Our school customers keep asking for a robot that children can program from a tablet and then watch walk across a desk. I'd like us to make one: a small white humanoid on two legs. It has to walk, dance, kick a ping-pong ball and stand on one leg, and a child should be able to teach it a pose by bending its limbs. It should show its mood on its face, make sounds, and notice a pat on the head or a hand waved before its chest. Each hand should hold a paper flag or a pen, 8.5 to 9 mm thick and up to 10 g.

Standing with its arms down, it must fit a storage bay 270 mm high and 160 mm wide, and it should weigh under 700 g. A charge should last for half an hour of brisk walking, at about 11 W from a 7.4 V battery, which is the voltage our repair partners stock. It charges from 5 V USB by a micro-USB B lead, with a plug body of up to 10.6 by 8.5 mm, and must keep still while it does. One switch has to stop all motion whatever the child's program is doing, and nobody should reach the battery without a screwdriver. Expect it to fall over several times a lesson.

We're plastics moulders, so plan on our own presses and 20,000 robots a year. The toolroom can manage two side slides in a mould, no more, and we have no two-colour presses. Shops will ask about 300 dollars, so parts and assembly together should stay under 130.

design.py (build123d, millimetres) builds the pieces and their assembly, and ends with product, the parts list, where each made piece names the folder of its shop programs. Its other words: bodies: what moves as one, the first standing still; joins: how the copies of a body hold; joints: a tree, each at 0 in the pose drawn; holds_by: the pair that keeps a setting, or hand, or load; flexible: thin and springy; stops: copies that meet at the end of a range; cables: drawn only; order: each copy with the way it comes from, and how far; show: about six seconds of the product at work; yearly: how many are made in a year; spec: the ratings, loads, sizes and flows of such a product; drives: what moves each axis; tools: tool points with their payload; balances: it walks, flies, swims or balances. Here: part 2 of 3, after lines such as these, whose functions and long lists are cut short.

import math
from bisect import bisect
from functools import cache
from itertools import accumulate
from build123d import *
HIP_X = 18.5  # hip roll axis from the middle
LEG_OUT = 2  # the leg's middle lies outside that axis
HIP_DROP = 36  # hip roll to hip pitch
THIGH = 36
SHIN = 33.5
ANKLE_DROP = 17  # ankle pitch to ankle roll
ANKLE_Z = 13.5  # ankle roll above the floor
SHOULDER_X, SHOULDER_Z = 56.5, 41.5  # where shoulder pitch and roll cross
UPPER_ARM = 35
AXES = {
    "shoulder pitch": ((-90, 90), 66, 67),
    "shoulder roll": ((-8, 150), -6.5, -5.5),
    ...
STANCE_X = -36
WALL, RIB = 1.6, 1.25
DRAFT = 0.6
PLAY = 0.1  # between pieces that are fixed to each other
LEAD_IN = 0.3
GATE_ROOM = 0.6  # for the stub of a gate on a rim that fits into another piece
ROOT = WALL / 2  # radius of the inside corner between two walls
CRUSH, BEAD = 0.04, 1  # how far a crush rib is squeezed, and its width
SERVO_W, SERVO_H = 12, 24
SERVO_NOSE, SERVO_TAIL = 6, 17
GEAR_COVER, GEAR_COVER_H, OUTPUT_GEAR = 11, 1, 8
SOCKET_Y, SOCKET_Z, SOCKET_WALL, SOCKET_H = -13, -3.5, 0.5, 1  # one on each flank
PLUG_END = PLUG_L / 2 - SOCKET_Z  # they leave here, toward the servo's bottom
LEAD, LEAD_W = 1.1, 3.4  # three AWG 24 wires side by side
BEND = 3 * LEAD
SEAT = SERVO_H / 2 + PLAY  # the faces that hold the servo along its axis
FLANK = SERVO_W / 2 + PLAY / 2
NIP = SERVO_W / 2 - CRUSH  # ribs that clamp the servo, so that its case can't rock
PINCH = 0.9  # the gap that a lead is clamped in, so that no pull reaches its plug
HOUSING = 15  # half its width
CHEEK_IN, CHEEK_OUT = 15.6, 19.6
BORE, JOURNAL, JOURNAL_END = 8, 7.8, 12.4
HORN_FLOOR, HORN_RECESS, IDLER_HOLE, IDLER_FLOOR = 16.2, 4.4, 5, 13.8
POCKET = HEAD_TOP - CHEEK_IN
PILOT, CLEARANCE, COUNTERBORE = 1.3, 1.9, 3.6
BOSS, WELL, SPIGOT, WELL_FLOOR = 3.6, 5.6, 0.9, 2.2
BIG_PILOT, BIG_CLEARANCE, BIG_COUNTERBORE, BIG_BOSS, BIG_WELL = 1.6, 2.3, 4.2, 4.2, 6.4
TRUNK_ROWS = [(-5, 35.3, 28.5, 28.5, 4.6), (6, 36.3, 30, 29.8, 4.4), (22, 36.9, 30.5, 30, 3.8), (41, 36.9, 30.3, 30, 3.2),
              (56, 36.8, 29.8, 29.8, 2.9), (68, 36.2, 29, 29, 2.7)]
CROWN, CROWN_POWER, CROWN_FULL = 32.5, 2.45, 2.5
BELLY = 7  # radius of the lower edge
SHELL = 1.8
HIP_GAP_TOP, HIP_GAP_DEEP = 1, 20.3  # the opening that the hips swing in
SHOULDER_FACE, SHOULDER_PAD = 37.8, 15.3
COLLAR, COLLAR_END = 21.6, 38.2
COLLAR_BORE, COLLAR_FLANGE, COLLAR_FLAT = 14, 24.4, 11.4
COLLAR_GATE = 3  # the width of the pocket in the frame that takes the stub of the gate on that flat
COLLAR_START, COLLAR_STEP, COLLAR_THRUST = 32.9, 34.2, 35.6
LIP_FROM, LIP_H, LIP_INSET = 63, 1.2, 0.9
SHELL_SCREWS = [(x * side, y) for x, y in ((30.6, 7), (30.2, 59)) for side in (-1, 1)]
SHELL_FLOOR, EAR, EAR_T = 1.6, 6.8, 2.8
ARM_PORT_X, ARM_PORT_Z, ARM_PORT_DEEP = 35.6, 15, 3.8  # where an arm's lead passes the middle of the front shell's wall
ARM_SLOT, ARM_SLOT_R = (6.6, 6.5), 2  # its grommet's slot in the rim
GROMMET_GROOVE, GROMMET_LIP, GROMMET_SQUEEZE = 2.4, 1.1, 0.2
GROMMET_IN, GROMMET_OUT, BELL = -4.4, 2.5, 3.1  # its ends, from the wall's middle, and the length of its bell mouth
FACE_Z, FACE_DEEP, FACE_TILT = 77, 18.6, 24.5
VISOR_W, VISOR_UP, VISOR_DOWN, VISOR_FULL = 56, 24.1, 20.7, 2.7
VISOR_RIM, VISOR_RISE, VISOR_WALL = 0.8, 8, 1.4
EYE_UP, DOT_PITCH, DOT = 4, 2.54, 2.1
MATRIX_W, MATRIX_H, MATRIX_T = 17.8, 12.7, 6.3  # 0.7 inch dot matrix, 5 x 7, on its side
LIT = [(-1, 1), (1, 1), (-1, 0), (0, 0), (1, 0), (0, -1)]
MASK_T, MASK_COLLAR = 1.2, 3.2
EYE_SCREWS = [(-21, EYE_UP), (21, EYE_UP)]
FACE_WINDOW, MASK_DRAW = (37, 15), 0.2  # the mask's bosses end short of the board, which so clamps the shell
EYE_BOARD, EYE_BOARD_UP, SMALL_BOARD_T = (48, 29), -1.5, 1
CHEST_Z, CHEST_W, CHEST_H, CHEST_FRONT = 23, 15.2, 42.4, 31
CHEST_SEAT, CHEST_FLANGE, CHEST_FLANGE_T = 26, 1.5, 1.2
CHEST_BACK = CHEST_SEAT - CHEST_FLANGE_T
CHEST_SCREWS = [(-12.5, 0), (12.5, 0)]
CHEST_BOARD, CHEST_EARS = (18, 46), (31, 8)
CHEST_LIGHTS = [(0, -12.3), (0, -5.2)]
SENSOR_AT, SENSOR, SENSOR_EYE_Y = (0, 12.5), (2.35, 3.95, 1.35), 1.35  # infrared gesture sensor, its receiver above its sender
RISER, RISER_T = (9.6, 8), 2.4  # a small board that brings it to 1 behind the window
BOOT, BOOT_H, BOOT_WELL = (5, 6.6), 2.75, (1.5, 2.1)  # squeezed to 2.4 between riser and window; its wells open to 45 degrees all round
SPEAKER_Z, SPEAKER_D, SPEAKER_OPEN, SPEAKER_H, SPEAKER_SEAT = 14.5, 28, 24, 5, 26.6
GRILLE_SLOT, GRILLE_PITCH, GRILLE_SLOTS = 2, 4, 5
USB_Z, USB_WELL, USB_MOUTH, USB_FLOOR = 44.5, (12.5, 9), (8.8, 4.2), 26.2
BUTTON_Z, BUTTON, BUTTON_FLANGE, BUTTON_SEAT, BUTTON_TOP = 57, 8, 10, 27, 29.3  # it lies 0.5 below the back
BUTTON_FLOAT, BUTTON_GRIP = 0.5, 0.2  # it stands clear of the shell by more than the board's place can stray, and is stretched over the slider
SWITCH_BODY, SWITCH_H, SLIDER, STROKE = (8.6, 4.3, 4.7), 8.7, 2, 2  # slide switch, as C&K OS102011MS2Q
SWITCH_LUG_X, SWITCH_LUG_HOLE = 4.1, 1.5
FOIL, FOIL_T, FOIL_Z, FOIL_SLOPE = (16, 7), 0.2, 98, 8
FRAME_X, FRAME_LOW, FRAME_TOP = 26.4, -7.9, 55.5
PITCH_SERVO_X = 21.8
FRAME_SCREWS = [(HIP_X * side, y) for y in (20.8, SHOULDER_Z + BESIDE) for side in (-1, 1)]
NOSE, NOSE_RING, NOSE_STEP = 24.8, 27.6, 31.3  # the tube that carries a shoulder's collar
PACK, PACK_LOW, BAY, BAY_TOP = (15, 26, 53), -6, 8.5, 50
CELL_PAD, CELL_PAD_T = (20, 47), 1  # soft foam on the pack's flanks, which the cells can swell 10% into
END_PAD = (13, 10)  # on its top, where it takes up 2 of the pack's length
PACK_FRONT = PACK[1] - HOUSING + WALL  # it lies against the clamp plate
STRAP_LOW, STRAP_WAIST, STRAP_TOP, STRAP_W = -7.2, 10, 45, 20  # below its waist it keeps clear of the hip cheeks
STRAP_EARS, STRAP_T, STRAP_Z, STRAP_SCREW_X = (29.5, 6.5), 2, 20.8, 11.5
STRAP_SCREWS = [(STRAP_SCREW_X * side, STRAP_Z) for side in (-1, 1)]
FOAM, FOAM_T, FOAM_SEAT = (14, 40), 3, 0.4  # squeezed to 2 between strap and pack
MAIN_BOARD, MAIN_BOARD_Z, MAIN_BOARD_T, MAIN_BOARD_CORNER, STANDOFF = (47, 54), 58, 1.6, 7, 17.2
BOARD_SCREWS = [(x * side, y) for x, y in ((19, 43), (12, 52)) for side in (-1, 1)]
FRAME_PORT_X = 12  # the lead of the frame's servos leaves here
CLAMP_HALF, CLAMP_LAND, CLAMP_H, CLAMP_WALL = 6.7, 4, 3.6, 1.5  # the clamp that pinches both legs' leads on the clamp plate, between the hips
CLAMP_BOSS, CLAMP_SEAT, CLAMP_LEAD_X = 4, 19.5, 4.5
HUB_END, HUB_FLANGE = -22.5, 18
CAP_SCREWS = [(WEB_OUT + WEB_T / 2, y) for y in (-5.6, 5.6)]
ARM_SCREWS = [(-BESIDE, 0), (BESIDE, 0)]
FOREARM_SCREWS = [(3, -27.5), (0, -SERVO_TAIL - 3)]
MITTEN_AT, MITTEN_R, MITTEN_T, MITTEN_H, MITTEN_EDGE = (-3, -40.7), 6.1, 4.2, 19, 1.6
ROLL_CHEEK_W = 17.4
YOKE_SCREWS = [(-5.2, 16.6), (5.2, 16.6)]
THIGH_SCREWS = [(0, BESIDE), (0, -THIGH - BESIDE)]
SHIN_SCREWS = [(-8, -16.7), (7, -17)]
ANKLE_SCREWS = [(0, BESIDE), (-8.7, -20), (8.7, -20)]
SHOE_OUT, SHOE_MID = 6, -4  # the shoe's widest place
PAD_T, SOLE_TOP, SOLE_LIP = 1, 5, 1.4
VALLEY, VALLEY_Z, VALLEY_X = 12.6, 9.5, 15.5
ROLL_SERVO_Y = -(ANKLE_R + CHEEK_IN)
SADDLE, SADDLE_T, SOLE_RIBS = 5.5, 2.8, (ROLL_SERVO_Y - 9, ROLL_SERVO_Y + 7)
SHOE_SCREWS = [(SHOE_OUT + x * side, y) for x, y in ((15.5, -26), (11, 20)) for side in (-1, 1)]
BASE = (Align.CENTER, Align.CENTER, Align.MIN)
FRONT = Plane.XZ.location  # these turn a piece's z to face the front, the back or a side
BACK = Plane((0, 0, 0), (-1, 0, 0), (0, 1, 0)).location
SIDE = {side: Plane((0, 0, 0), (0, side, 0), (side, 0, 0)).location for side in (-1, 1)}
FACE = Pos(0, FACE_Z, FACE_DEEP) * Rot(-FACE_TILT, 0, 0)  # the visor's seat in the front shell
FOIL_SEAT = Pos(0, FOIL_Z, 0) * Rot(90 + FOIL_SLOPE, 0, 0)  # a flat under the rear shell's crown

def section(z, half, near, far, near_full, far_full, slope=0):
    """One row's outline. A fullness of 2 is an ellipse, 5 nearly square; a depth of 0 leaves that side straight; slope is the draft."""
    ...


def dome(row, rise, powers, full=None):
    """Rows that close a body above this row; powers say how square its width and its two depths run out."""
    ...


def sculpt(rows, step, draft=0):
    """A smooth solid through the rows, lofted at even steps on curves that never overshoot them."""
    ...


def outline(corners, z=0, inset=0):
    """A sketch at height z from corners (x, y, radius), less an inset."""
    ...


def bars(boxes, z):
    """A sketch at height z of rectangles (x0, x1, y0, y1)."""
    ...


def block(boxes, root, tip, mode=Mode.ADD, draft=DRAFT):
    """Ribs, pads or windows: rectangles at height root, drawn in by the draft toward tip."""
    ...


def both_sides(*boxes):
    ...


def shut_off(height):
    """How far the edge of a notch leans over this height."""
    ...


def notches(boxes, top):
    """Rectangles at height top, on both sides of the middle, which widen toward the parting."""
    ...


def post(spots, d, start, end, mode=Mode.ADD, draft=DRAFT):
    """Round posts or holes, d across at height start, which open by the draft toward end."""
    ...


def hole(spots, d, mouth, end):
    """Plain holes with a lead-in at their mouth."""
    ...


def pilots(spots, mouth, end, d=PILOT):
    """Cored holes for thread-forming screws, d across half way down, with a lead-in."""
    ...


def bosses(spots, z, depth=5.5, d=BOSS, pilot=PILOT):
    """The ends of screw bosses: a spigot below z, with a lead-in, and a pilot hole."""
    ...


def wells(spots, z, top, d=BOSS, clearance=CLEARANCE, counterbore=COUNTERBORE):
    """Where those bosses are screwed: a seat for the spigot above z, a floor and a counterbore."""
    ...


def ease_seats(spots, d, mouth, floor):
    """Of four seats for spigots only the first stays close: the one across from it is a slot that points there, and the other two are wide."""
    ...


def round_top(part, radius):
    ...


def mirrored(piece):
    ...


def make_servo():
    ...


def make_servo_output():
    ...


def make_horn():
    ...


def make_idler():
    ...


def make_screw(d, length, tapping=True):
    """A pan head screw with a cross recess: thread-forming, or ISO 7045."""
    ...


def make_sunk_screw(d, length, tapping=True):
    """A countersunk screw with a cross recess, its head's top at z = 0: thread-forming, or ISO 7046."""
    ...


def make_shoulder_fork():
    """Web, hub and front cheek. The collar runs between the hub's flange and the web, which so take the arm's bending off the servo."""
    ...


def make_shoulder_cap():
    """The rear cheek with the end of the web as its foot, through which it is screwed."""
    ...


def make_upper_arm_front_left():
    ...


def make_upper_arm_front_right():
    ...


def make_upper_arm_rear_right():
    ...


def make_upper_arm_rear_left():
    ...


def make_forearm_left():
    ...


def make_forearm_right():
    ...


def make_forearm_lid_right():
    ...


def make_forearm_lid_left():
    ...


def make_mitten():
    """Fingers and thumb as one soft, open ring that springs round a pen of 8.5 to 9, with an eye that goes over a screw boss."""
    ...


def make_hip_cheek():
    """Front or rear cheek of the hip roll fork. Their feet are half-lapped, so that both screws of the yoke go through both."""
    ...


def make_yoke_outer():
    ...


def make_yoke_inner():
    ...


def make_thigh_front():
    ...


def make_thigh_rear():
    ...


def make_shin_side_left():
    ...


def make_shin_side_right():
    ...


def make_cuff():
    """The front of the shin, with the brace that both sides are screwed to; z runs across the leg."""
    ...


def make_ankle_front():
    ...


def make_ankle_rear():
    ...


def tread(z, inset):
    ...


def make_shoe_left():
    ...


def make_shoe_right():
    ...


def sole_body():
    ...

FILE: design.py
@cache
def make_sole_left():
    floor, lip, at = PAD_T + WALL, WALL + 0.2, Pos(SHOE_OUT, SHOE_MID)
    nose, tail, front = -FLANK, SERVO_TAIL + PLAY / 2, ROLL_SERVO_Y - SEAT
    with BuildPart() as sole:
        add(sole_body())
        extrude(at * Face(section(*tread(SOLE_TOP, lip))), amount=SOLE_LIP, dir=(0, 0, 1))
        loft([at * Face(section(*tread(z, lip + inset))) for z, inset in ((floor, 1.2), (SOLE_TOP + SOLE_LIP, 1.1))], mode=Mode.SUBTRACT)
        block([(-SADDLE, SADDLE, side * VALLEY, side * (VALLEY + SADDLE_T)) for side in (-1, 1)], floor, ANKLE_Z)
        with Locations((0, 0, ANKLE_Z)):
            Cylinder(BORE / 2, 3 * VALLEY, rotation=(90, 0, 0), mode=Mode.SUBTRACT)
        block([(nose - 1, tail + 1, y - RIB / 2, y + RIB / 2) for y in SOLE_RIBS], floor, ANKLE_Z - NIP)  # the servo's bed
        stops = [(x, x + way * RIB, y - 1.5, y + 1.5) for x, way in ((nose, -1), (tail, 1)) for y in SOLE_RIBS]
        block([*stops, (1, 11, front, front - RIB), (8, 14, ROLL_SERVO_Y + SEAT - GEAR_COVER_H, ROLL_SERVO_Y + SEAT + 0.3)], floor, ANKLE_Z - 3)
        post(SHOE_SCREWS, BIG_WELL, ANKLE_Z, floor)
        post(SHOE_SCREWS[:1], BIG_BOSS + PLAY, ANKLE_Z, ANKLE_Z - SPIGOT, Mode.SUBTRACT, 0)
        ease_seats(SHOE_SCREWS, BIG_BOSS, ANKLE_Z, ANKLE_Z - SPIGOT)
        post(SHOE_SCREWS, BIG_CLEARANCE, ANKLE_Z, PAD_T, Mode.SUBTRACT, 0)
        post(SHOE_SCREWS, BIG_COUNTERBORE, ANKLE_Z - WELL_FLOOR, PAD_T, Mode.SUBTRACT)
    return sole.part


def make_sole_right():
    return mirrored(make_sole_left())


def make_sole_pad():
    with BuildPart() as pad:
        extrude(Pos(0, SHOE_MID) * Face(section(*tread(0, 1.8))), amount=PAD_T, dir=(0, 0, 1))
        post([(x - SHOE_OUT, y) for x, y in SHOE_SCREWS], BIG_COUNTERBORE + 0.3, 0, PAD_T, Mode.SUBTRACT, 0)
    return pad.part


# Trunk


@cache
def trunk_loft(rear, inset=0):
    """One half of head and trunk, upright along y; its widest line lies 1 behind the parting."""
    rows = [(z, half - inset, (back if rear else front) + 1 - inset, 0, full, full) for z, half, front, back, full in TRUNK_ROWS]
    z, half, depth, _, full, _ = rows[0]
    radius = BELLY - inset
    belly = [(z - radius * math.sin(a), half - (drop := radius * (1 - math.cos(a))), depth - drop, 0, full, full)
             for a in map(math.radians, (85, 65, 45, 22))]
    crown = dome(rows[-1], CROWN - inset, [CROWN_POWER] * 3, [CROWN_FULL] * 2)
    return Pos(0, 0, -1) * Rot(-90, 0, 0) * sculpt(belly + rows + crown, 4.5, 1.5)


def visor_row(z, inset):
    return z, VISOR_W / 2 - inset, VISOR_DOWN - inset, VISOR_UP - inset, VISOR_FULL, VISOR_FULL


@cache
def trunk_body(rear, inset=0):
    with BuildPart() as body:
        add(trunk_loft(rear, inset))
        for side in (-1, 1):  # the flats that the shoulders turn on
            with Locations(Pos(side * (SHOULDER_FACE - inset), SHOULDER_Z, 0) * Rot(0, -side * (90 + DRAFT), 0)):
                Cone(SHOULDER_PAD - inset / 2, SHOULDER_PAD - inset / 2 + 6, 6, align=BASE)
        split(bisect_by=Plane.XY.offset(-inset / 4))
        if not rear and inset:
            split(bisect_by=Plane(FACE).offset(-inset), keep=Keep.BOTTOM)
        elif not rear:  # the visor's seat, with a bevel round it
            loft([FACE * Face(section(*visor_row(z, -grow))) for z, grow in ((0, 0.15), (14, 11))], mode=Mode.SUBTRACT)
        elif inset:
            split(bisect_by=Plane(FOIL_SEAT))
    return body.part


def arm_slot(x, grow=0, low=-1):
    """A sketch across x of the slot that a grommet sits in, open at the rim."""
    half, deep, slope = ARM_SLOT[0] / 2 + grow, ARM_SLOT[1] + grow, shut_off(1)
    flank = [(half - low * slope, low, 0), (half - deep * slope, deep, ARM_SLOT_R)]
    return Plane.YZ.offset(x) * outline(flank + [(-y, z, radius) for y, z, radius in reversed(flank)])


@cache
def shell_openings(rear):
    """The gap that the hips swing in, the holes for the collars and, in front, the slots for the grommets of the arms' leads."""
    wider = shut_off(HIP_GAP_DEEP + 1)
    gap = outline([(HIP_GAP_TOP + wider, -1, 0), (HIP_GAP_TOP, HIP_GAP_DEEP, 2), (-20, HIP_GAP_DEEP, 0), (-20 - wider, -1, 0)])
    with BuildPart() as openings:
        extrude(Plane.YZ * gap, amount=SHOULDER_X, both=True)
        with Locations((0, SHOULDER_Z, 0)):
            Cylinder(COLLAR / 2 + 2 * PLAY, 2 * SHOULDER_X, rotation=(0, 90, 0))
        if not rear:
            extrude(Pos(0, ARM_PORT_Z) * arm_slot(0), amount=SHOULDER_X, both=True)
    return openings.part


@cache
def crown_seam(rear, inset, height):
    """The head's section at the parting, less an inset: lip and rebate are cut from it."""
    section_at_seam = split(trunk_loft(rear, inset), Plane.XY, mode=Mode.PRIVATE).faces().filter_by(Plane.XY).sort_by(SortBy.AREA)[-1]
    with BuildPart() as seam:
        extrude(section_at_seam, amount=abs(height), dir=(0, 0, height))
        split(bisect_by=Plane.XZ.offset(2 * PLAY * rear - LIP_FROM), keep=Keep.BOTTOM)
    return seam.part


def rebate():
    return crown_seam(True, LIP_INSET - PLAY, LIP_H + 2 * PLAY)


@cache
def make_front_shell():
    boss_top = EAR_T - SPIGOT
    chest_screws = [(x, CHEST_Z + y) for x, y in CHEST_SCREWS]
    with BuildPart() as room:
        add(trunk_body(False, SHELL))
        fillet(room.faces().filter_by(Plane(FACE)).edges(), SHELL / 2)  # behind the visor's seat
        post(SHELL_SCREWS, BIG_BOSS, boss_top, CHEST_FRONT, Mode.SUBTRACT, 0.5)
        block([(x, x + math.copysign(8, x), y - 0.8, y + 0.8) for x, y in SHELL_SCREWS], CHEST_FRONT, EAR_T + 0.5, Mode.SUBTRACT, 0.5)
        post(chest_screws, BOSS, CHEST_BACK, CHEST_FRONT, Mode.SUBTRACT)
        with BuildSketch(Plane.XY.offset(CHEST_SEAT)):
            with Locations((0, CHEST_Z)):
                SlotOverall(CHEST_H + 2 * CHEST_FLANGE, CHEST_W + 2 * CHEST_FLANGE, rotation=90)
        extrude(amount=CHEST_FRONT - CHEST_SEAT, taper=-1, mode=Mode.SUBTRACT)
    with BuildPart() as lip:  # it reaches into the rear shell round the head
        add(crown_seam(False, LIP_INSET, -LIP_H))
        add(crown_seam(False, SHELL - PLAY / 2, -LIP_H), mode=Mode.SUBTRACT)
    with BuildPart() as shell:
        add(trunk_body(False))
        add(room.part, mode=Mode.SUBTRACT)
        add(lip.part)
        add(shell_openings(False), mode=Mode.SUBTRACT)
        pilots(SHELL_SCREWS, boss_top, boss_top + 11, BIG_PILOT)
        pilots(chest_screws, CHEST_BACK, CHEST_BACK + 4.5)
        with BuildSketch(Plane.XY.offset(CHEST_SEAT)):
            with Locations((0, CHEST_Z)):
                SlotOverall(CHEST_H + 0.3, CHEST_W + 0.3, rotation=90)
        extrude(amount=CHEST_FRONT - CHEST_SEAT, taper=DRAFT, mode=Mode.SUBTRACT)
        with BuildSketch(Plane(FACE).offset(-SHELL / 2)):
            with Locations((0, EYE_UP)):
                Rectangle(*FACE_WINDOW)
                # Its ears centre the mask by its bosses
                Rectangle(2 * EYE_SCREWS[1][0] + BOSS + 2 * PLAY, BOSS + SHELL * math.tan(math.radians(FACE_TILT)) + 2 * PLAY)
        extrude(amount=1.5, dir=(0, 0, 1), both=True, mode=Mode.SUBTRACT)
    return shell.part


@cache
def make_rear_shell():
    top = BUTTON_TOP + 1
    with BuildPart() as room:
        add(trunk_body(True, SHELL))
        post(SHELL_SCREWS, BIG_WELL, 0, top, Mode.SUBTRACT)
        block([(x, x + math.copysign(8, x), y - 2.2, y + 2.2) for x, y in SHELL_SCREWS], top, 0, Mode.SUBTRACT)
        post([(0, SPEAKER_Z)], SPEAKER_D + 2.6, SPEAKER_SEAT - 2.5, top, Mode.SUBTRACT, 1)
        with BuildSketch(Plane.XY.offset(BUTTON_SEAT)):
            with Locations((0, BUTTON_Z)):
                SlotCenterToCenter(2 * STROKE, BUTTON_FLANGE + 1)
        extrude(amount=top - BUTTON_SEAT, taper=-1, mode=Mode.SUBTRACT)
        with BuildSketch(Plane.XY.offset(USB_FLOOR - 1.3)):
            with Locations((0, USB_Z)):
                RectangleRounded(USB_WELL[0] + 2.8, USB_WELL[1] + 2.8, 3.4)
        extrude(amount=top - USB_FLOOR + 1.3, taper=-1, mode=Mode.SUBTRACT)
    with BuildPart() as shell:
        add(trunk_body(True))
        add(room.part, mode=Mode.SUBTRACT)
        add([shell_openings(True), rebate()], mode=Mode.SUBTRACT)
        post(SHELL_SCREWS, BIG_CLEARANCE, 0, SHELL_FLOOR, Mode.SUBTRACT, 0)
        post(SHELL_SCREWS, BIG_COUNTERBORE, SHELL_FLOOR, top, Mode.SUBTRACT)
        post([(0, SPEAKER_Z)], SPEAKER_D + 0.2, SPEAKER_SEAT, SPEAKER_SEAT - 3, Mode.SUBTRACT, 1)
        post([(0, SPEAKER_Z)], SPEAKER_OPEN, SPEAKER_SEAT + 1.2, SPEAKER_SEAT, Mode.SUBTRACT, 1)
        with BuildSketch(Plane.XY.offset(SPEAKER_SEAT)):
            for k in range(GRILLE_SLOTS):
                y = (k - GRILLE_SLOTS // 2) * GRILLE_PITCH
                with Locations((0, SPEAKER_Z + y)):
                    SlotOverall(2 * math.sqrt((SPEAKER_OPEN / 2 - 1) ** 2 - y * y), GRILLE_SLOT)
        extrude(amount=top - SPEAKER_SEAT, mode=Mode.SUBTRACT)
        with BuildSketch(Plane.XY.offset(BUTTON_SEAT)):
            with Locations((0, BUTTON_Z)):
                SlotCenterToCenter(STROKE, BUTTON)
        extrude(amount=top - BUTTON_SEAT, mode=Mode.SUBTRACT)
        with BuildSketch(Plane.XY.offset(USB_FLOOR)):  # room for the plug of a micro-USB B lead
            with Locations((0, USB_Z)):
                RectangleRounded(*USB_WELL, 2)
        extrude(amount=top - USB_FLOOR, taper=-1, mode=Mode.SUBTRACT)
        with Locations((0, USB_Z, USB_FLOOR)):
            Box(*USB_MOUTH, 4, mode=Mode.SUBTRACT)
    return shell.part


def make_grommet():
    """It is threaded on an arm's lead before the plug and grips it; x points out of the trunk. It sticks in the front shell's slot by
    itself, the rear shell's rim presses it home, and the lead bends over its soft bell mouth."""
    throat, grow = GROMMET_OUT - BELL, GROMMET_SQUEEZE / 2
    with BuildPart() as grommet:
        extrude(arm_slot(0, grow, -GROMMET_SQUEEZE), amount=GROMMET_GROOVE / 2, both=True)
        for end in (GROMMET_IN, GROMMET_OUT):
            lip = arm_slot(math.copysign(GROMMET_GROOVE / 2, end), grow + GROMMET_LIP, -GROMMET_SQUEEZE)
            extrude(lip, amount=abs(end) - GROMMET_GROOVE / 2, dir=(end, 0, 0))
        with BuildSketch(Plane.YZ.offset(GROMMET_IN)):
            with Locations((0, ARM_PORT_DEEP)):
                SlotOverall(LEAD_W - GROMMET_SQUEEZE, PINCH)
        extrude(amount=throat - GROMMET_IN, mode=Mode.SUBTRACT)
        for k in range(5):
            angle = math.asin(BELL / BEND) * k / 4
            flare = 2 * BEND * (1 - math.cos(angle))
            with BuildSketch(Plane.YZ.offset(throat + BEND * math.sin(angle))):
                with Locations((0, ARM_PORT_DEEP)):
                    SlotOverall(LEAD_W - GROMMET_SQUEEZE + flare, PINCH + flare)
        loft(ruled=True, mode=Mode.SUBTRACT)
    return grommet.part


@cache
def visor_body(inset=0):
    rows = [visor_row(-1, inset - 0.05), visor_row(VISOR_RIM, inset + 0.05)]
    return sculpt(rows + dome(rows[-1], VISOR_RISE - inset, [2.2] * 3), 1.8)


def make_visor():
    with BuildPart() as visor:
        add(visor_body())
        split(bisect_by=Plane.XY)
        add(visor_body(VISOR_WALL), mode=Mode.SUBTRACT)
    return visor.part


def make_light_mask():
    """A black plate behind the visor. It frames the eyes, centres the visor and clamps the shell against the eye board."""
    frame = (2 * MATRIX_W + 0.3, MATRIX_H + 0.3)
    with BuildPart() as mask:
        extrude(Face(section(*visor_row(0, VISOR_WALL + 0.2))), amount=MASK_T, dir=(0, 0, 1))
        split(bisect_by=Plane.XZ.offset(VISOR_DOWN - VISOR_WALL - GATE_ROOM), keep=Keep.BOTTOM)  # a flat for the gate
        with Locations((0, EYE_UP)):
            Box(frame[0] + 2.2, frame[1] + 2.2, MASK_COLLAR, align=BASE)
        post(EYE_SCREWS, BOSS, MASK_DRAW - SHELL, MASK_COLLAR + 0.4, draft=0)
        chamfer(mask.edges().group_by(Axis.Z)[0], LEAD_IN)
        with Locations((0, EYE_UP)):
            Box(*frame, MASK_COLLAR, align=BASE, mode=Mode.SUBTRACT)
        pilots(EYE_SCREWS, MASK_DRAW - SHELL, MASK_COLLAR - 0.4)
    return mask.part


def dots():
    return [(x, y) for x in range(-3, 4) for y in range(-2, 3)]


def make_eye_matrix():
    with BuildPart() as matrix:
        Box(MATRIX_W - 0.05, MATRIX_H, MATRIX_T, align=BASE)
        post([(x * DOT_PITCH, y * DOT_PITCH) for x, y in dots() if (x, y) not in LIT], DOT, MATRIX_T - 0.2, MATRIX_T, Mode.SUBTRACT, 0)
        add(make_eye_dots(), mode=Mode.SUBTRACT)
    return matrix.part


@cache
def make_eye_dots():
    """The dots of the matrix that are alight, with their diffuser"""
    with BuildPart() as lit:
        with Locations((0, 0, MATRIX_T - 2)):
            Box(3 * DOT_PITCH, 3 * DOT_PITCH, 1, align=BASE)
        with Locations(*[(x * DOT_PITCH, y * DOT_PITCH, MATRIX_T - 1) for x, y in LIT]):
            Box(DOT + 0.2, DOT + 0.2, 1, align=BASE)
    return lit.part


@cache
def chest_window_body(inset=0):
    with BuildPart() as body:
        with BuildSketch(Plane.XY.offset(CHEST_BACK)):
            SlotOverall(CHEST_H + 0.1 - 2 * inset, CHEST_W + 0.1 - 2 * inset, rotation=90)
        extrude(amount=CHEST_FRONT - CHEST_BACK - inset, taper=DRAFT)
        round_top(body, 1.8 - inset)
    return body.part


def make_chest_window():
    with BuildPart() as window:
        add(chest_window_body())
        with BuildSketch(Plane.XY.offset(CHEST_BACK)):
            SlotOverall(CHEST_H + 2 * CHEST_FLANGE, CHEST_W + 2 * CHEST_FLANGE, rotation=90)
        extrude(amount=CHEST_FLANGE_T)
        add(chest_window_body(VISOR_WALL), mode=Mode.SUBTRACT)
    return window.part


def make_sensor_boot():
    """It fits over the gesture sensor and keeps the light that the window throws back from its receiver."""
    with BuildPart() as boot:
        with BuildSketch():
            RectangleRounded(*BOOT, 1.5)
        extrude(amount=BOOT_H, taper=1)
        Box(*SENSOR, align=BASE, mode=Mode.SUBTRACT)
        with Locations(*[(0, side * SENSOR_EYE_Y, SENSOR[2]) for side in (-1, 1)]):  # sender and receiver
            Cone(BOOT_WELL[0] / 2, BOOT_WELL[1] / 2, BOOT_H - SENSOR[2], align=BASE, mode=Mode.SUBTRACT)
    return boot.part


def make_chest_light():
    with BuildPart() as lamp:  # PLCC package with a dome lens
        Box(3.5, 2.8, 1.9, align=BASE)
        with Locations((0, 0, 1.9)):
            Sphere(1.35)
    return lamp.part


@cache
def frame_body(inset=0):
    with BuildPart() as body:
        corners = [(-FRAME_X, FRAME_LOW, 2.6), (FRAME_X, FRAME_LOW, 2.6), (FRAME_X, FRAME_TOP, 2.6), (-FRAME_X, FRAME_TOP, 2.6)]
        extrude(outline(corners, 0, inset), amount=HOUSING - inset, taper=DRAFT)
        round_top(body, 2.1 - inset)
    return body.part


@cache
def shoulder_noses():
    """Half tubes on the frame's flanks, round the shoulders' collars."""
    with BuildPart() as noses:
        with BuildSketch():
            Polygon((FRAME_X - 1, 0), (COLLAR_END, 0), (COLLAR_END, NOSE_RING / 2), (NOSE_STEP, NOSE_RING / 2), (NOSE_STEP - 1.4, NOSE / 2),
                    (FRAME_X - 1, NOSE / 2), align=None)
        revolve(axis=Axis.X, revolution_arc=180)
        block([(0, COLLAR_THRUST, -NOSE_RING, NOSE_RING)], 0, NOSE_RING, Mode.INTERSECT)
        mirror(about=Plane.YZ)
    return Pos(0, SHOULDER_Z, 0) * noses.part


def collar_seats():
    """The bore of each nose, with the groove for the collar's flange, whose flat keeps it from turning, and a pocket over its gate."""
    groove = (COLLAR_START - 2 * PLAY, COLLAR_STEP + 1.5 * PLAY)
    with BuildPart() as seats:
        with BuildSketch(Plane.YZ):
            Circle((COLLAR_FLANGE + PLAY) / 2)
        extrude(amount=COLLAR_END)
        block([(*groove, -COLLAR_FLANGE, COLLAR_FLANGE)], 0, COLLAR_FLAT + PLAY / 2, Mode.INTERSECT)
        block([(*groove, -COLLAR_GATE / 2, COLLAR_GATE / 2)], 0, COLLAR_FLAT + GATE_ROOM)
        with BuildSketch():
            Polygon((FRAME_X, 0), (COLLAR_END, 0), (COLLAR_END, (COLLAR + PLAY) / 2), (FRAME_X + 0.2, (COLLAR + PLAY) / 2), align=None)
        revolve(axis=Axis.X)
        mirror(about=Plane.YZ)
    return Pos(0, SHOULDER_Z, 0) * seats.part


@cache
def frame_notches(rear):
    """The notches in the rim of a frame half."""
    with BuildPart() as cuts:
        # The shoulder servos reach out here
        notches([(FRAME_X - 3, COLLAR_START, SHOULDER_Z - SERVO_TAIL - PLAY, SHOULDER_Z + SERVO_NOSE + PLAY)], FLANK)
        if rear:
            notches([(FRAME_X - 3, FRAME_X + 1, -SOCKET_Y - 3.5, -SOCKET_Y + 3.5)], PLUG_END + 0.4)  # the hip servos' spare sockets
        else:
            notches([(FRAME_PORT_X - 2.1, FRAME_PORT_X + 2.1, FRAME_TOP - 3, FRAME_TOP + 1)], 10)  # the leads to the board
    return cuts.part

def frame_half(rear):
    """Pockets for the hip roll and shoulder pitch servos, with the pack's bay between them, which is open to the front."""
    floor, hips, hip_ribs = HOUSING - WALL, [(-HIP_X, 0), (HIP_X, 0)], (-3.5, 8.5)
    tail, nose, socket = SHOULDER_Z - SERVO_TAIL - PLAY, SHOULDER_Z + FLANK, SHOULDER_Z + SOCKET_Y
    with BuildPart() as room:
        add(frame_body(WALL))
        block(both_sides((BAY, PITCH_SERVO_X - SERVO_H / 2, tail - 3, nose)), floor, 0, Mode.SUBTRACT)  # the bay's walls
        if rear:
            fillet([edge for wire in room.faces().sort_by(Axis.Z)[-1].inner_wires() for edge in wire.edges()], ROOT)
        post(hips, SERVO_W - 2, SEAT, HOUSING, Mode.SUBTRACT, 0)
        block(both_sides(*[(BAY, HIP_X - FLANK, y - RIB / 2, y + RIB / 2) for y in hip_ribs]), floor, 0, Mode.SUBTRACT)
        post([(x + side * (NIP + BEAD / 2), y) for x, _ in hips for side in (-1, 1) for y in hip_ribs], BEAD, floor, 2, Mode.SUBTRACT, 0)  # crush ribs
        block(both_sides((HIP_X - RIB / 2, HIP_X + RIB / 2, socket + 4, nose + 1)), floor, NIP, Mode.SUBTRACT)
        block(both_sides((HIP_X - RIB / 2, HIP_X + RIB / 2, SERVO_TAIL, tail), (HIP_X - RIB / 2, HIP_X + RIB / 2, nose, FRAME_TOP)), floor, 0, Mode.SUBTRACT)
        post(FRAME_SCREWS, WELL if rear else BOSS, 0, HOUSING, Mode.SUBTRACT)
        if rear:
            post(BOARD_SCREWS, BOSS, floor - 2.8, HOUSING, Mode.SUBTRACT)
            block(both_sides((4, 4 + RIB, BAY_TOP, FRAME_TOP)), floor, 0, Mode.SUBTRACT)  # they stop the pack
        else:
            post(STRAP_SCREWS, BOSS, floor - 4.4, HOUSING, Mode.SUBTRACT)
    with BuildPart() as half:
        add([frame_body(), shoulder_noses()])
        if rear:
            post(BOARD_SCREWS, BOSS + 0.6, STANDOFF, HOUSING - 1)
            post([(0, 0)], CLAMP_BOSS, CLAMP_SEAT, HOUSING - 1)  # each leg's lead lies between this boss and a guide
            block(both_sides((CLAMP_HALF + PLAY, CLAMP_HALF + PLAY + RIB, -CLAMP_LAND, CLAMP_LAND)), HOUSING - 1, CLAMP_SEAT - 1)
        else:
            with BuildSketch():  # ears for the shell's screws
                for x, y in SHELL_SCREWS:
                    root = (math.copysign(FRAME_X - 3, x), min(y, FRAME_TOP - 3))
                    SlotCenterPoint(((x + root[0]) / 2, (y + root[1]) / 2), (x, y), EAR)
            extrude(amount=EAR_T)
            post(SHELL_SCREWS, BIG_BOSS + 2 * PLAY, EAR_T - SPIGOT, EAR_T, Mode.SUBTRACT, 0)
            post(SHELL_SCREWS, BIG_CLEARANCE, 0, EAR_T, Mode.SUBTRACT, 0)
        add([room.part, collar_seats(), frame_notches(rear)], mode=Mode.SUBTRACT)
        hole(hips, BORE, HOUSING, SEAT)
        if rear:
            wells(FRAME_SCREWS, 0, HOUSING)
            ease_seats(FRAME_SCREWS, BOSS, 0, SPIGOT)
            pilots(BOARD_SCREWS, STANDOFF, STANDOFF - 5.3)
            pilots([(0, 0)], CLAMP_SEAT, CLAMP_SEAT - 5.1)  # blind, for the pack lies behind it
        else:
            bosses(FRAME_SCREWS, 0)
            window = [(x * (BAY - PLAY), y, 1.5) for x, y in ((-1, PACK_LOW - PLAY), (1, PACK_LOW - PLAY), (1, BAY_TOP), (-1, BAY_TOP))]
            extrude(outline(window, floor - 1), amount=WALL + 1, mode=Mode.SUBTRACT)  # the pack goes in here
            pilots(STRAP_SCREWS, HOUSING, HOUSING - 4.8)
    return half.part


def make_inner_frame():
    return frame_half(False)


def make_clamp_plate():
    return frame_half(True)


def make_lead_clamp():
    """A trough whose flat belly pinches the legs' leads, and whose round flanks they bend over; z = 0 is the face that pinches."""
    seat, half = CLAMP_SEAT - HOUSING - PINCH, CLAMP_LAND / 2 + BEND
    with BuildPart() as clamp:
        for inset, mode in ((0, Mode.ADD), (CLAMP_WALL, Mode.SUBTRACT)):
            flank = [(half - inset, inset, BEND - inset), (half - inset, CLAMP_H, 0)]
            belly = Plane.YZ * outline(flank + [(-y, z, radius) for y, z, radius in reversed(flank)])
            extrude(belly, amount=CLAMP_HALF - inset, both=True, mode=mode)
        post([(0, 0)], BIG_WELL, seat + CLAMP_WALL, CLAMP_WALL / 2)
        hole([(0, 0)], CLAMP_BOSS + 2 * PLAY, 0, seat)
        post([(0, 0)], CLEARANCE, seat, seat + CLAMP_WALL, Mode.SUBTRACT, 0)
    return clamp.part


def make_collar():
    """One half of the shoulder's bearing; z is the distance from the robot's middle."""
    bore, rim, flange, room = COLLAR_BORE / 2, COLLAR / 2, COLLAR_FLANGE / 2, HUB_FLANGE / 2 + 0.4
    with BuildPart() as collar:
        with BuildSketch(Plane.YZ):
            Polygon((room, COLLAR_START), (flange - LEAD_IN, COLLAR_START), (flange, COLLAR_START + LEAD_IN), (flange, COLLAR_STEP), (rim, COLLAR_STEP),
                    (rim, COLLAR_END), (bore + LEAD_IN, COLLAR_END), (bore, COLLAR_END - LEAD_IN), (bore, COLLAR_THRUST), (room, COLLAR_THRUST), align=None)
        revolve(axis=Axis.Z)
        block([(0, COLLAR_FLAT, -COLLAR_FLANGE, COLLAR_FLANGE)], COLLAR_START, COLLAR_END, Mode.INTERSECT, 0)
    return collar.part


def make_button():
    """The knob of the slide switch; its flange covers the slot in the shell."""
    slider_top, flange = STANDOFF + MAIN_BOARD_T + SWITCH_H, BUTTON_SEAT - BUTTON_FLOAT
    with BuildPart() as button:
        post([(0, 0)], BUTTON - 2 * BUTTON_FLOAT, BUTTON_TOP, flange, draft=1)
        round_top(button, 0.5)
        with BuildSketch(Plane.XY.offset(flange)):
            SlotCenterToCenter(STROKE, BUTTON_FLANGE)
        extrude(amount=-1.2)
        with Locations((0, 0, flange - 1.2)):
            Box(SLIDER - BUTTON_GRIP, SLIDER - BUTTON_GRIP, slider_top - flange + 1.2, align=BASE, mode=Mode.SUBTRACT)
        block(both_sides((0.8, 1.8, -BUTTON, BUTTON)), BUTTON_TOP, BUTTON_TOP - 0.6, Mode.SUBTRACT, 10)  # grooves for a fingernail
    return button.part


def make_switch_body():
    with BuildPart() as body:
        Box(*SWITCH_BODY, align=BASE)
        with Locations((0, 0, SWITCH_BODY[2] - 2)):
            Box(SLIDER + STROKE, SLIDER + 2 * PLAY, 2, align=BASE, mode=Mode.SUBTRACT)
    return body.part


def make_switch_slider():
    low = SWITCH_BODY[2] - 2 + PLAY
    with BuildPart() as slider:
        with Locations((0, 0, low)):
            Box(SLIDER, SLIDER, SWITCH_H - low, align=BASE)
        chamfer(slider.edges().group_by(Axis.Z)[-1], 0.2)
    return slider.part


def make_speaker():
    rim = SPEAKER_D / 2
    with BuildPart() as basket:  # gasket, pressed tray and magnet cup
        with BuildSketch(Plane.XZ):
            Polygon((0, -SPEAKER_H), (6.75, -SPEAKER_H), (6.75, -3.1), (11.4, -3.1), (11.7, -1.1), (rim, -1.1), (rim, 0), (SPEAKER_OPEN / 2, 0),
                    (SPEAKER_OPEN / 2, -0.6), (11.2, -0.6), (11, -2.6), (0, -2.6), align=None)
        revolve(axis=Axis.Z)
        block([(-2.5, 2.5, 7.2, 10.8)], -3.7, -3.1, draft=0)  # terminals
    return basket.part


def make_speaker_cone():
    with BuildPart() as cone:
        with BuildSketch(Plane.XZ):
            line = [(0, -1), (2.5, -1.2), (4.8, -2), (9.2, -0.6), (SPEAKER_OPEN / 2, -0.6)]
            Polygon(*line, *[(r, z + 0.25) for r, z in reversed(line)], align=None)
        revolve(axis=Axis.Z)
    return cone.part


def make_pack():
    with BuildPart() as pack:
        Box(*PACK, align=BASE)
        fillet(pack.edges(), 2)
    return pack.part


def make_pack_strap():
    """It shuts the bay from the sill up, and leaves only its top open for the pack's lead; the seat of the pad locates it in the frame's window."""
    low, waist, top, seat = STRAP_LOW - STRAP_Z, STRAP_WAIST - STRAP_Z, STRAP_TOP - STRAP_Z, BAY - 3 * PLAY
    with BuildPart() as strap:
        with BuildSketch() as shape:
            add(bars([(PLAY - BAY, BAY - PLAY, low, 0), (-STRAP_W / 2, STRAP_W / 2, waist, top)], 0))
            Rectangle(*STRAP_EARS)
            fillet(shape.vertices().group_by(Axis.Y)[0], 2.5)
            fillet(shape.vertices().filter_by(lambda v: abs(v.X) > BAY), 1.2)
        extrude(amount=STRAP_T)
        round_top(strap, 0.5)
        block([(-seat, seat, low + 2.5, top - 1)], 0, -FOAM_SEAT)
        post([(x, 0) for x, _ in STRAP_SCREWS], CLEARANCE, 0, STRAP_T, Mode.SUBTRACT, 0)
    return strap.part


def foam_pad(size, thick):
    with BuildPart() as pad:
        with BuildSketch():
            RectangleRounded(*size, 1)
        extrude(amount=thick)
    return pad.part


def make_pack_pad():
    return foam_pad(FOAM, FOAM_T)


def make_end_pad():
    return foam_pad(END_PAD, FOAM_T)


def make_cell_pad():
    return foam_pad(CELL_PAD, CELL_PAD_T)


def make_touch_foil():
    with BuildPart() as foil:
        with BuildSketch():
            RectangleRounded(*FOIL, 2.5)
        extrude(amount=FOIL_T)
    return foil.part


def main_board_screws():
    return [(x, y - MAIN_BOARD_Z) for x, y in BOARD_SCREWS]


def board_corners(size, corner):
    x, y = size[0] / 2, size[1] / 2
    return [(-x, -y, 1), (x, -y, 1), (x, y - corner, 1), (x - corner, y, 1), (corner - x, y, 1), (-x, y - corner, 1)]


def make_main_board():
    with BuildPart() as board:
        extrude(outline(board_corners(MAIN_BOARD, MAIN_BOARD_CORNER)), amount=MAIN_BOARD_T)
        post(main_board_screws(), CLEARANCE, 0, MAIN_BOARD_T, Mode.SUBTRACT, 0)
        post([(side * SWITCH_LUG_X, BUTTON_Z - MAIN_BOARD_Z) for side in (-1, 1)], SWITCH_LUG_HOLE, 0, MAIN_BOARD_T, Mode.SUBTRACT, 0)
    return board.part


def make_eye_board():
    with BuildPart() as board:
        extrude(Pos(0, EYE_BOARD_UP) * Rot(0, 0, 180) * outline(board_corners(EYE_BOARD, 5)), amount=SMALL_BOARD_T)
        post(EYE_SCREWS, CLEARANCE, 0, SMALL_BOARD_T, Mode.SUBTRACT, 0)
    return board.part


def make_chest_board():
    with BuildPart() as board:
        with BuildSketch() as shape:
            Rectangle(*CHEST_BOARD)
            Rectangle(*CHEST_EARS)
            fillet(shape.vertices(), 1.5)
        extrude(amount=SMALL_BOARD_T)
        post(CHEST_SCREWS, CLEARANCE, 0, SMALL_BOARD_T, Mode.SUBTRACT, 0)
    return board.part


def make_sensor_riser():
    with BuildPart() as board:
        with BuildSketch():
            RectangleRounded(*RISER, 1)
        extrude(amount=RISER_T)
    return board.part



HANDS = {-1: "right", 1: "left"}
LINKS = {  # axis: the link before it, the link that it moves, where it lies on the former, which way it turns on the left
    "shoulder pitch": ("trunk", "shoulder", (SHOULDER_X, 0, SHOULDER_Z), (-1, 0, 0)),
    "shoulder roll": ("shoulder", "upper arm", (0, 0, 0), (0, -1, 0)),
    "elbow": ("upper arm", "forearm", (0, 0, -UPPER_ARM), (0, 1, 0)),
    "hip roll": ("trunk", "hip", (HIP_X, 0, 0), (0, -1, 0)),
    "hip pitch": ("hip", "thigh", (LEG_OUT, 0, -HIP_DROP), (-1, 0, 0)),
    "knee": ("thigh", "shin", (0, 0, -THIGH), (1, 0, 0)),
    "ankle pitch": ("shin", "ankle", (0, 0, -SHIN), (1, 0, 0)),
    "ankle roll": ("ankle", "foot", (0, 0, -ANKLE_DROP), (0, 1, 0)),
}


def link(side, name):
    return name if name == "trunk" else f"{HANDS[side]} {name}"


def turning(side, axis):
    x, y, z = LINKS[axis][3]
    return Vector(x, side * y, z)


def drawn(side, axis):
    return AXES[axis][1 + (side > 0)]


def posed():
    frames = {"trunk": Location()}
    for side in HANDS:
        for axis, (before, after, (x, y, z), _) in LINKS.items():
            frames[link(side, after)] = frames[link(side, before)] * Pos(side * x, y, z) * Rot(*turning(side, axis) * drawn(side, axis))
    standing = Pos(STANCE_X, 0, ANKLE_Z) * frames["right foot"].inverse()
    return {name: standing * frame for name, frame in frames.items()}


FRAMES = posed()
COPIES = {}  # piece: (body, step of assembly, place) for each copy


def place(piece, body, *spots, step=""):
    COPIES.setdefault(piece, []).extend((body, step, FRAMES[body] * spot) for spot in spots)


def screws(piece, body, face, spots, z, step=""):
    place(piece, body, *[face * Pos(x, y, z) for x, y in spots], step=step)


def servo_kind(axis):
    """Case and motor are the same throughout; the legs' servos are geared lower."""
    return "Servo" if axis.startswith(("shoulder", "elbow")) else "Leg servo"


def drive(side, axis, holder, case, fork, output, idler=None):
    """A servo in one link, with its output, horn and idler in the other."""
    step, fork = link(side, axis), link(side, fork)
    place(servo_kind(axis), link(side, holder), case, step=step)
    place(f"{servo_kind(axis)} output", fork, output, step=step)
    place("Horn", fork, output, step=step)
    if servo_kind(axis) == "Servo":  # the arms' cheeks are smooth outside, and hide the screw
        place("Horn screw", fork, output * Pos(0, 0, HORN_FLOOR), step=step)
    else:
        place("Cheek screw", fork, output * Pos(0, 0, CHEEK_OUT), step=step)
    idler = idler or output * Rot(0, 180, 0)
    if axis != "shoulder pitch":
        place("Idler", fork, idler, step=step)
    if axis in ("hip roll", "knee", "ankle pitch"):
        place("Idler screw", fork, idler * Pos(0, 0, CHEEK_OUT), step=step)


ALONG, UPWARD = Rot(0, 0, 90), Rot(0, 0, 180)
for side, hand in HANDS.items():
    shoulder, upper_arm, forearm, hip, thigh, shin, ankle, foot = (link(side, after) for _, after, _, _ in LINKS.values())
    outer, inner, sole = SIDE[side], SIDE[-side], Pos(0, 0, -ANKLE_Z)
    pitch_servo = Pos(side * PITCH_SERVO_X, 0, SHOULDER_Z) * outer
    hip_pitch = Pos(side * LEG_OUT, 0, -HIP_DROP)
    drive(side, "shoulder pitch", "trunk", pitch_servo, "shoulder", Pos(side * (PITCH_SERVO_X - SHOULDER_X), 0, 0) * outer)
    drive(side, "shoulder roll", "upper arm", FRONT, "shoulder", FRONT * ALONG)
    drive(side, "elbow", "forearm", FRONT, "upper arm", Pos(0, 0, -UPPER_ARM) * FRONT)
    drive(side, "hip roll", "trunk", Pos(side * HIP_X, 0, 0) * FRONT * UPWARD, "hip", FRONT)
    drive(side, "hip pitch", "thigh", outer, "hip", hip_pitch * outer)
    drive(side, "knee", "thigh", Pos(0, 0, -THIGH) * outer * UPWARD, "shin", outer)
    drive(side, "ankle pitch", "ankle", outer, "shin", Pos(0, 0, -SHIN) * outer)
    drive(side, "ankle roll", "foot", Pos(0, ROLL_SERVO_Y, 0) * BACK * Rot(0, 0, -90 * side), "ankle",
          Pos(0, ROLL_SERVO_Y, -ANKLE_DROP) * BACK * ALONG, Pos(0, -ROLL_SERVO_Y, -ANKLE_DROP) * FRONT * ALONG)

    for half, turn in (("front", 90 + 90 * side), ("rear", 90 - 90 * side)):
        place("Shoulder collar", "trunk", Pos(0, 0, SHOULDER_Z) * outer * Rot(0, 0, turn), step=half)
    place("Grommet", "trunk", FRONT * Pos(side * ARM_PORT_X, ARM_PORT_Z) * Rot(0, 0, 90 - 90 * side))
    place("Shoulder fork", shoulder, FRONT * Rot(0, 0, 90 - 90 * side))
    place("Shoulder cap", shoulder, cap := BACK * Rot(0, 0, 90 + 90 * side))
    screws("Cap screw", shoulder, cap, CAP_SCREWS, CHEEK_IN + WELL_FLOOR)
    place(f"Upper arm front {hand}", upper_arm, FRONT)
    place(f"Upper arm rear {hand}", upper_arm, BACK)
    screws("Screw", upper_arm, BACK, ARM_SCREWS, WELL_FLOOR)
    place(f"Forearm {hand}", forearm, FRONT)
    place(f"Forearm lid {hand}", forearm, BACK)
    place("Mitten", forearm, FRONT if side > 0 else BACK)
    screws("Screw", forearm, BACK, [(-side * x, y) for x, y in FOREARM_SCREWS], MITTEN_H / 2 + PLAY + WELL_FLOOR)

    place("Hip cheek", hip, SIDE[-1], SIDE[1])
    place("Yoke outer", hip, hip_pitch * outer)
    place("Yoke inner", hip, hip_pitch * inner)
    screws("Yoke screw", hip, hip_pitch * outer, YOKE_SCREWS, ROLL_CHEEK_W / 2 - LEG_OUT + WELL_FLOOR)
    for flank in HANDS:
        screws("Screw", shin, SIDE[flank], [(flank * x, y) for x, y in SHIN_SCREWS], CHEEK_IN + WELL_FLOOR)
    place("Thigh front", thigh, FRONT)
    place("Thigh rear", thigh, BACK)
    screws("Screw", thigh, BACK, THIGH_SCREWS, WELL_FLOOR)
    place("Cuff", shin, SIDE[1])
    place("Shin side left", shin, SIDE[1])
    place("Shin side right", shin, SIDE[-1])
    place("Ankle front", ankle, FRONT)
    place("Ankle rear", ankle, BACK)
    screws("Screw", ankle, BACK, ANKLE_SCREWS, WELL_FLOOR)
    place(f"Shoe {hand}", foot, sole)
    place(f"Sole {hand}", foot, sole)
    place("Sole pad", foot, sole * Pos(side * SHOE_OUT, 0, 0))
    screws("Shell screw", foot, Rot(180, 0, 0), [(side * x, -y) for x, y in SHOE_SCREWS], WELL_FLOOR)

VISOR = FRONT * FACE
EYE_BOARD_AT = VISOR * Pos(0, 0, -SHELL - SMALL_BOARD_T)
CHEST_BOARD_AT = FRONT * Pos(0, CHEST_Z, CHEST_BACK - SMALL_BOARD_T)
MAIN_BOARD_AT = BACK * Pos(0, MAIN_BOARD_Z, STANDOFF)
SWITCH_AT = BACK * Pos(0, BUTTON_Z, STANDOFF + MAIN_BOARD_T)
PACK_AT = Pos(0, PACK[1] / 2 - PACK_FRONT, PACK_LOW)
SPEAKER_AT = BACK * Pos(0, SPEAKER_Z, SPEAKER_SEAT)
EYES = [(-MATRIX_W / 2, EYE_UP), (MATRIX_W / 2, EYE_UP)]
FRAMES["button"] = FRAMES["trunk"]

place("Front shell", "trunk", FRONT)
place("Rear shell", "trunk", BACK)
screws("Shell screw", "trunk", BACK, SHELL_SCREWS, SHELL_FLOOR)
place("Visor", "trunk", VISOR)
place("Light mask", "trunk", VISOR)
place("Eye board", "trunk", EYE_BOARD_AT)
for piece in ("Eye matrix", "Eye dots"):
    place(piece, "trunk", *[EYE_BOARD_AT * Pos(x, y, SMALL_BOARD_T) for x, y in EYES])
screws("Board screw", "trunk", EYE_BOARD_AT * Rot(0, 180, 0), EYE_SCREWS, 0, "eyes")
place("Chest window", "trunk", FRONT * Pos(0, CHEST_Z, 0))
place("Chest board", "trunk", CHEST_BOARD_AT)
place("Chest light", "trunk", *[CHEST_BOARD_AT * Pos(x, y, SMALL_BOARD_T) for x, y in CHEST_LIGHTS])
place("Sensor riser", "trunk", CHEST_BOARD_AT * Pos(*SENSOR_AT, SMALL_BOARD_T))
place("Sensor boot", "trunk", CHEST_BOARD_AT * Pos(*SENSOR_AT, SMALL_BOARD_T + RISER_T))
screws("Board screw", "trunk", CHEST_BOARD_AT * Rot(0, 180, 0), CHEST_SCREWS, 0, "chest")
place("Inner frame", "trunk", FRONT)
place("Clamp plate", "trunk", BACK)
screws("Screw", "trunk", BACK, FRAME_SCREWS, WELL_FLOOR)
place("Pack strap", "trunk", FRONT * Pos(0, STRAP_Z, HOUSING))
place("Pack pad", "trunk", FRONT * Pos(0, STRAP_Z, HOUSING - FOAM_SEAT - FOAM_T))
screws("Screw", "trunk", FRONT, STRAP_SCREWS, HOUSING + STRAP_T, "strap")
place("Pack", "trunk", PACK_AT)
place("End pad", "trunk", PACK_AT * Pos(0, PACK[1] / 4 - 0.5, PACK[2]))
place("Cell pad", "trunk", *[PACK_AT * Pos(side * PACK[0] / 2, 0, PACK[2] / 2) * SIDE[side] for side in HANDS])
place("Main board", "trunk", MAIN_BOARD_AT)
screws("Screw", "trunk", MAIN_BOARD_AT, main_board_screws(), MAIN_BOARD_T, "main board")
place("Lead clamp", "trunk", BACK * Pos(0, 0, HOUSING + PINCH))
screws("Screw", "trunk", BACK, [(0, 0)], CLAMP_SEAT + CLAMP_WALL, "lead clamp")
place("Power switch", "trunk", SWITCH_AT)
place("Switch slider", "button", SWITCH_AT * Pos(STROKE / 2, 0, 0))  # it stands at "on"
place("Power button", "button", BACK * Pos(STROKE / 2, BUTTON_Z, 0))
place("Loudspeaker", "trunk", SPEAKER_AT)
place("Loudspeaker cone", "trunk", SPEAKER_AT)
place("Touch foil", "trunk", BACK * FOIL_SEAT * Pos(0, FOIL[1] / 2 + 0.8, 0))


def placed(piece, shape):
    return [spot * shape for _, _, spot in COPIES[piece]]


if __name__ == "__main__":
    assembly = Compound(children=[
        *placed("Inner frame", make_inner_frame()),  # Inner frame
        *placed("Clamp plate", make_clamp_plate()),  # Clamp plate
        *placed("Front shell", make_front_shell()),  # Front shell
        *placed("Rear shell", make_rear_shell()),  # Rear shell
        *placed("Visor", make_visor()),  # Visor
        *placed("Light mask", make_light_mask()),  # Light mask
        *placed("Eye board", make_eye_board()),  # Eye board
        *placed("Eye matrix", make_eye_matrix()),  # Eye matrix
        *placed("Eye dots", make_eye_dots()),  # Eye dots
        *placed("Chest window", make_chest_window()),  # Chest window
        *placed("Chest board", make_chest_board()),  # Chest board
        *placed("Chest light", make_chest_light()),  # Chest light
        *placed("Sensor riser", make_sensor_riser()),  # Sensor riser
        *placed("Sensor boot", make_sensor_boot()),  # Sensor boot
        *placed("Main board", make_main_board()),  # Main board
        *placed("Lead clamp", make_lead_clamp()),  # Lead clamp
        *placed("Grommet", make_grommet()),  # Grommet
        *placed("Power switch", make_switch_body()),  # Power switch
        *placed("Switch slider", make_switch_slider()),  # Switch slider
        *placed("Power button", make_button()),  # Power button
        *placed("Loudspeaker", make_speaker()),  # Loudspeaker
        *placed("Loudspeaker cone", make_speaker_cone()),  # Loudspeaker cone
        *placed("Touch foil", make_touch_foil()),  # Touch foil
        *placed("Pack", make_pack()),  # Pack
        *placed("Pack strap", make_pack_strap()),  # Pack strap
        *placed("Pack pad", make_pack_pad()),  # Pack pad
        *placed("Cell pad", make_cell_pad()),  # Cell pad
        *placed("End pad", make_end_pad()),  # End pad
        *placed("Servo", make_servo()),  # Servo
        *placed("Servo output", make_servo_output()),  # Servo output
        *placed("Leg servo", make_servo()),  # Leg servo
        *placed("Leg servo output", make_servo_output()),  # Leg servo output
        *placed("Horn", make_horn()),  # Horn
        *placed("Idler", make_idler()),  # Idler
        *placed("Shoulder collar", make_collar()),  # Shoulder collar
        *placed("Shoulder fork", make_shoulder_fork()),  # Shoulder fork
        *placed("Shoulder cap", make_shoulder_cap()),  # Shoulder cap
        *placed("Upper arm front left", make_upper_arm_front_left()),  # Upper arm front left
        *placed("Upper arm front right", make_upper_arm_front_right()),  # Upper arm front right
        *placed("Upper arm rear left", make_upper_arm_rear_left()),  # Upper arm rear left
        *placed("Upper arm rear right", make_upper_arm_rear_right()),  # Upper arm rear right
        *placed("Forearm left", make_forearm_left()),  # Forearm left
        *placed("Forearm right", make_forearm_right()),  # Forearm right
        *placed("Forearm lid left", make_forearm_lid_left()),  # Forearm lid left
        *placed("Forearm lid right", make_forearm_lid_right()),  # Forearm lid right
        *placed("Mitten", make_mitten()),  # Mitten
        *placed("Hip cheek", make_hip_cheek()),  # Hip cheek
        *placed("Yoke outer", make_yoke_outer()),  # Yoke outer
        *placed("Yoke inner", make_yoke_inner()),  # Yoke inner
        *placed("Thigh front", make_thigh_front()),  # Thigh front
        *placed("Thigh rear", make_thigh_rear()),  # Thigh rear
        *placed("Cuff", make_cuff()),  # Cuff
        *placed("Shin side left", make_shin_side_left()),  # Shin side left
        *placed("Shin side right", make_shin_side_right()),  # Shin side right
        *placed("Ankle front", make_ankle_front()),  # Ankle front
        *placed("Ankle rear", make_ankle_rear()),  # Ankle rear
        *placed("Shoe left", make_shoe_left()),  # Shoe left
        *placed("Shoe right", make_shoe_right()),  # Shoe right
        *placed("Sole left", make_sole_left()),  # Sole left
        *placed("Sole right", make_sole_right()),  # Sole right
        *placed("Sole pad", make_sole_pad()),  # Sole pad
        *placed("Horn screw", make_screw(2, 5, tapping=False)),  # Horn screw
        *placed("Cheek screw", make_sunk_screw(2, 8, tapping=False)),  # Cheek screw
        *placed("Idler screw", make_sunk_screw(2, 6)),  # Idler screw
        *placed("Screw", make_screw(1.7, 6)),  # Screw
        *placed("Cap screw", make_screw(1.7, 12)),  # Cap screw
        *placed("Board screw", make_screw(1.7, 5)),  # Board screw
        *placed("Shell screw", make_screw(2, 8)),  # Shell screw
        *placed("Yoke screw", make_screw(1.7, 25)),  # Yoke screw
    ])


def copies(piece, body=None, step=None):
    return [f"{piece}-{k}" for k, (b, s, _) in enumerate(COPIES[piece], 1) if body in (None, b) and step in (None, s)]


def world(body, point):
    return [round(v, 3) for v in (FRAMES[body] * Pos(*point)).position]


def way(frame, direction=(0, 0, 1), length=1):
    return [round(v, 5) for v in ((frame * Pos(*direction)).position - frame.position).normalized() * length]


def put(piece, body=None, step=None, direction=(0, 0, 1), travel=20, also=()):
    """Steps that bring a piece's copies along their own z, or another of their own directions; also: the other parts of a bought unit."""
    steps = {}
    for name in copies(piece, body, step):
        k = int(name.rpartition("-")[2])
        steps.setdefault(tuple(way(COPIES[piece][k - 1][2], direction)), []).extend([name, *(f"{other}-{k}" for other in also)])
    return [{"put": names, "from": list(toward), "travel": travel} for toward, names in steps.items()]


def along(names, body, *moves):
    """A step of straight moves in a link's own frame, from the place outward."""
    return {"put": names, "path": [way(FRAMES[body], move, Vector(move).length) for move in moves]}


def servo(step):
    kind = servo_kind(step.partition(" ")[2])
    return copies(kind, step=step) + copies(f"{kind} output", step=step)


def servo_in(step, body, move):
    return along(servo(step), body, move)


def horn(step, travel=20):
    """The servo is driven to the drawn angle first, so that the horn's flats stand right within a tooth; the controller stores the rest."""
    return put("Horn", step=step, travel=travel) + put("Horn screw", step=step, travel=travel)


def centre_screws(*axes):
    """In the legs they follow the cheeks, and draw these onto their horns and idlers."""
    return [step for axis in axes for piece in ("Cheek screw", "Idler screw") for step in put(piece, step=axis)]


def group(name, first, *steps):
    """What is built aside, on its first copies."""
    return {"group": name, "steps": [{"put": first}, *steps]}


def with_idlers(name, cheek, *axes):
    """A cheek with its idlers pressed in, so that only their round journals have to find the housings."""
    return group(name, cheek, *[step for axis in axes for step in put("Idler", step=axis, direction=(0, 0, -1), travel=8)])


def shoulder_steps(side):
    shoulder, pitch = link(side, "shoulder"), link(side, "shoulder pitch")
    return [group(shoulder, servo(pitch), along(copies("Shoulder fork", shoulder), shoulder, (35 * side, 0, 0)), *horn(pitch, 35)),
            along([f"@{shoulder}"], "trunk", (0, 45, 0))]


def arm_steps(side):
    hand, rear = HANDS[side], (0, 35, 0)
    shoulder, upper_arm, forearm = (link(side, name) for name in ("shoulder", "upper arm", "forearm"))
    roll, elbow, back, cap = (link(side, name) for name in ("shoulder roll", "elbow", "upper arm back", "cap"))
    return [
        group(forearm, copies(f"Forearm {hand}"),
              servo_in(elbow, forearm, rear), along(copies("Mitten", forearm), forearm, rear),
              *put(f"Forearm lid {hand}"), *put("Screw", forearm), *horn(elbow)),
        with_idlers(back, copies(f"Upper arm rear {hand}"), elbow),
        group(upper_arm, copies(f"Upper arm front {hand}"),
              servo_in(roll, upper_arm, rear), along([f"@{forearm}"], upper_arm, (0, 45, 0)),
              along([f"@{back}"], upper_arm, rear), *put("Screw", upper_arm, travel=25), *horn(roll)),
        along([f"@{upper_arm}"], shoulder, (0, POCKET + PLAY, 0), (70 * side, 0, 0)),
        with_idlers(cap, copies("Shoulder cap", shoulder), roll), along([f"@{cap}"], shoulder, (0, 20, 0)), *put("Cap screw", shoulder),
    ]


def leg_steps(side):
    hand, other, rear, out = HANDS[side], HANDS[-side], (0, 25, 0), (50 * side, 0, 0)
    hip, thigh, shin, ankle, foot = (link(side, name) for name in ("hip", "thigh", "shin", "ankle", "foot"))
    hip_roll, hip_pitch, knee, ankle_pitch, ankle_roll = (link(side, name) for name in ("hip roll", "hip pitch", "knee", "ankle pitch", "ankle roll"))
    shin_side, cheek, yoke = (link(side, name) for name in ("inner shin side", "rear hip cheek", "inner yoke"))
    front_cheek, rear_cheek = copies("Hip cheek", hip)
    # The shoe goes down square over the ankle and is then rolled onto its servo
    square = {"at": world(foot, (0, 0, 0)), "axis": way(FRAMES[foot], turning(side, "ankle roll")), "angle": -drawn(side, "ankle roll")}
    return [
        group(ankle_roll, servo(ankle_roll), *horn(ankle_roll)),
        group(foot, copies("Ankle front", ankle),
              along([f"@{ankle_roll}"], foot, (0, -20, 0)), *centre_screws(ankle_roll),
              servo_in(ankle_pitch, ankle, rear), *put("Ankle rear", ankle), *put("Screw", ankle),
              *put("Idler", step=ankle_roll, direction=(0, 0, -1)),
              {"put": copies(f"Shoe {hand}"), "turn": square, "from": way(FRAMES[ankle]), "travel": 45}, *horn(ankle_pitch),
              *put(f"Sole {hand}", direction=(0, 0, -1)), *put("Shell screw", foot, travel=25), *put("Sole pad", foot, direction=(0, 0, -1))),
        with_idlers(shin_side, copies(f"Shin side {other}", shin), knee, ankle_pitch),
        group(thigh, copies("Thigh front", thigh),
              servo_in(hip_pitch, thigh, rear), servo_in(knee, thigh, rear), *put("Thigh rear", thigh), *put("Screw", thigh),
              *horn(hip_pitch), *horn(knee),
              along([f"@{shin_side}"], shin, (-20 * side, 0, 0)), along([f"@{foot}"], shin, out), along(copies("Cuff", shin), shin, out),
              *put(f"Shin side {hand}", shin), *put("Screw", shin), *centre_screws(knee, ankle_pitch)),
        *horn(hip_roll), along([front_cheek], hip, (0, -25, 0)), with_idlers(cheek, [rear_cheek], hip_roll), along([f"@{cheek}"], hip, rear),
        with_idlers(yoke, copies("Yoke inner", hip), hip_pitch), along([f"@{yoke}"], hip, (-1.2 * side, 0, 0), (0, 0, -12), (0, -60, 0)),
        along([f"@{thigh}"], hip, out), *put("Yoke outer", hip), *put("Yoke screw", hip, travel=40), *centre_screws(hip_roll, hip_pitch),
    ]
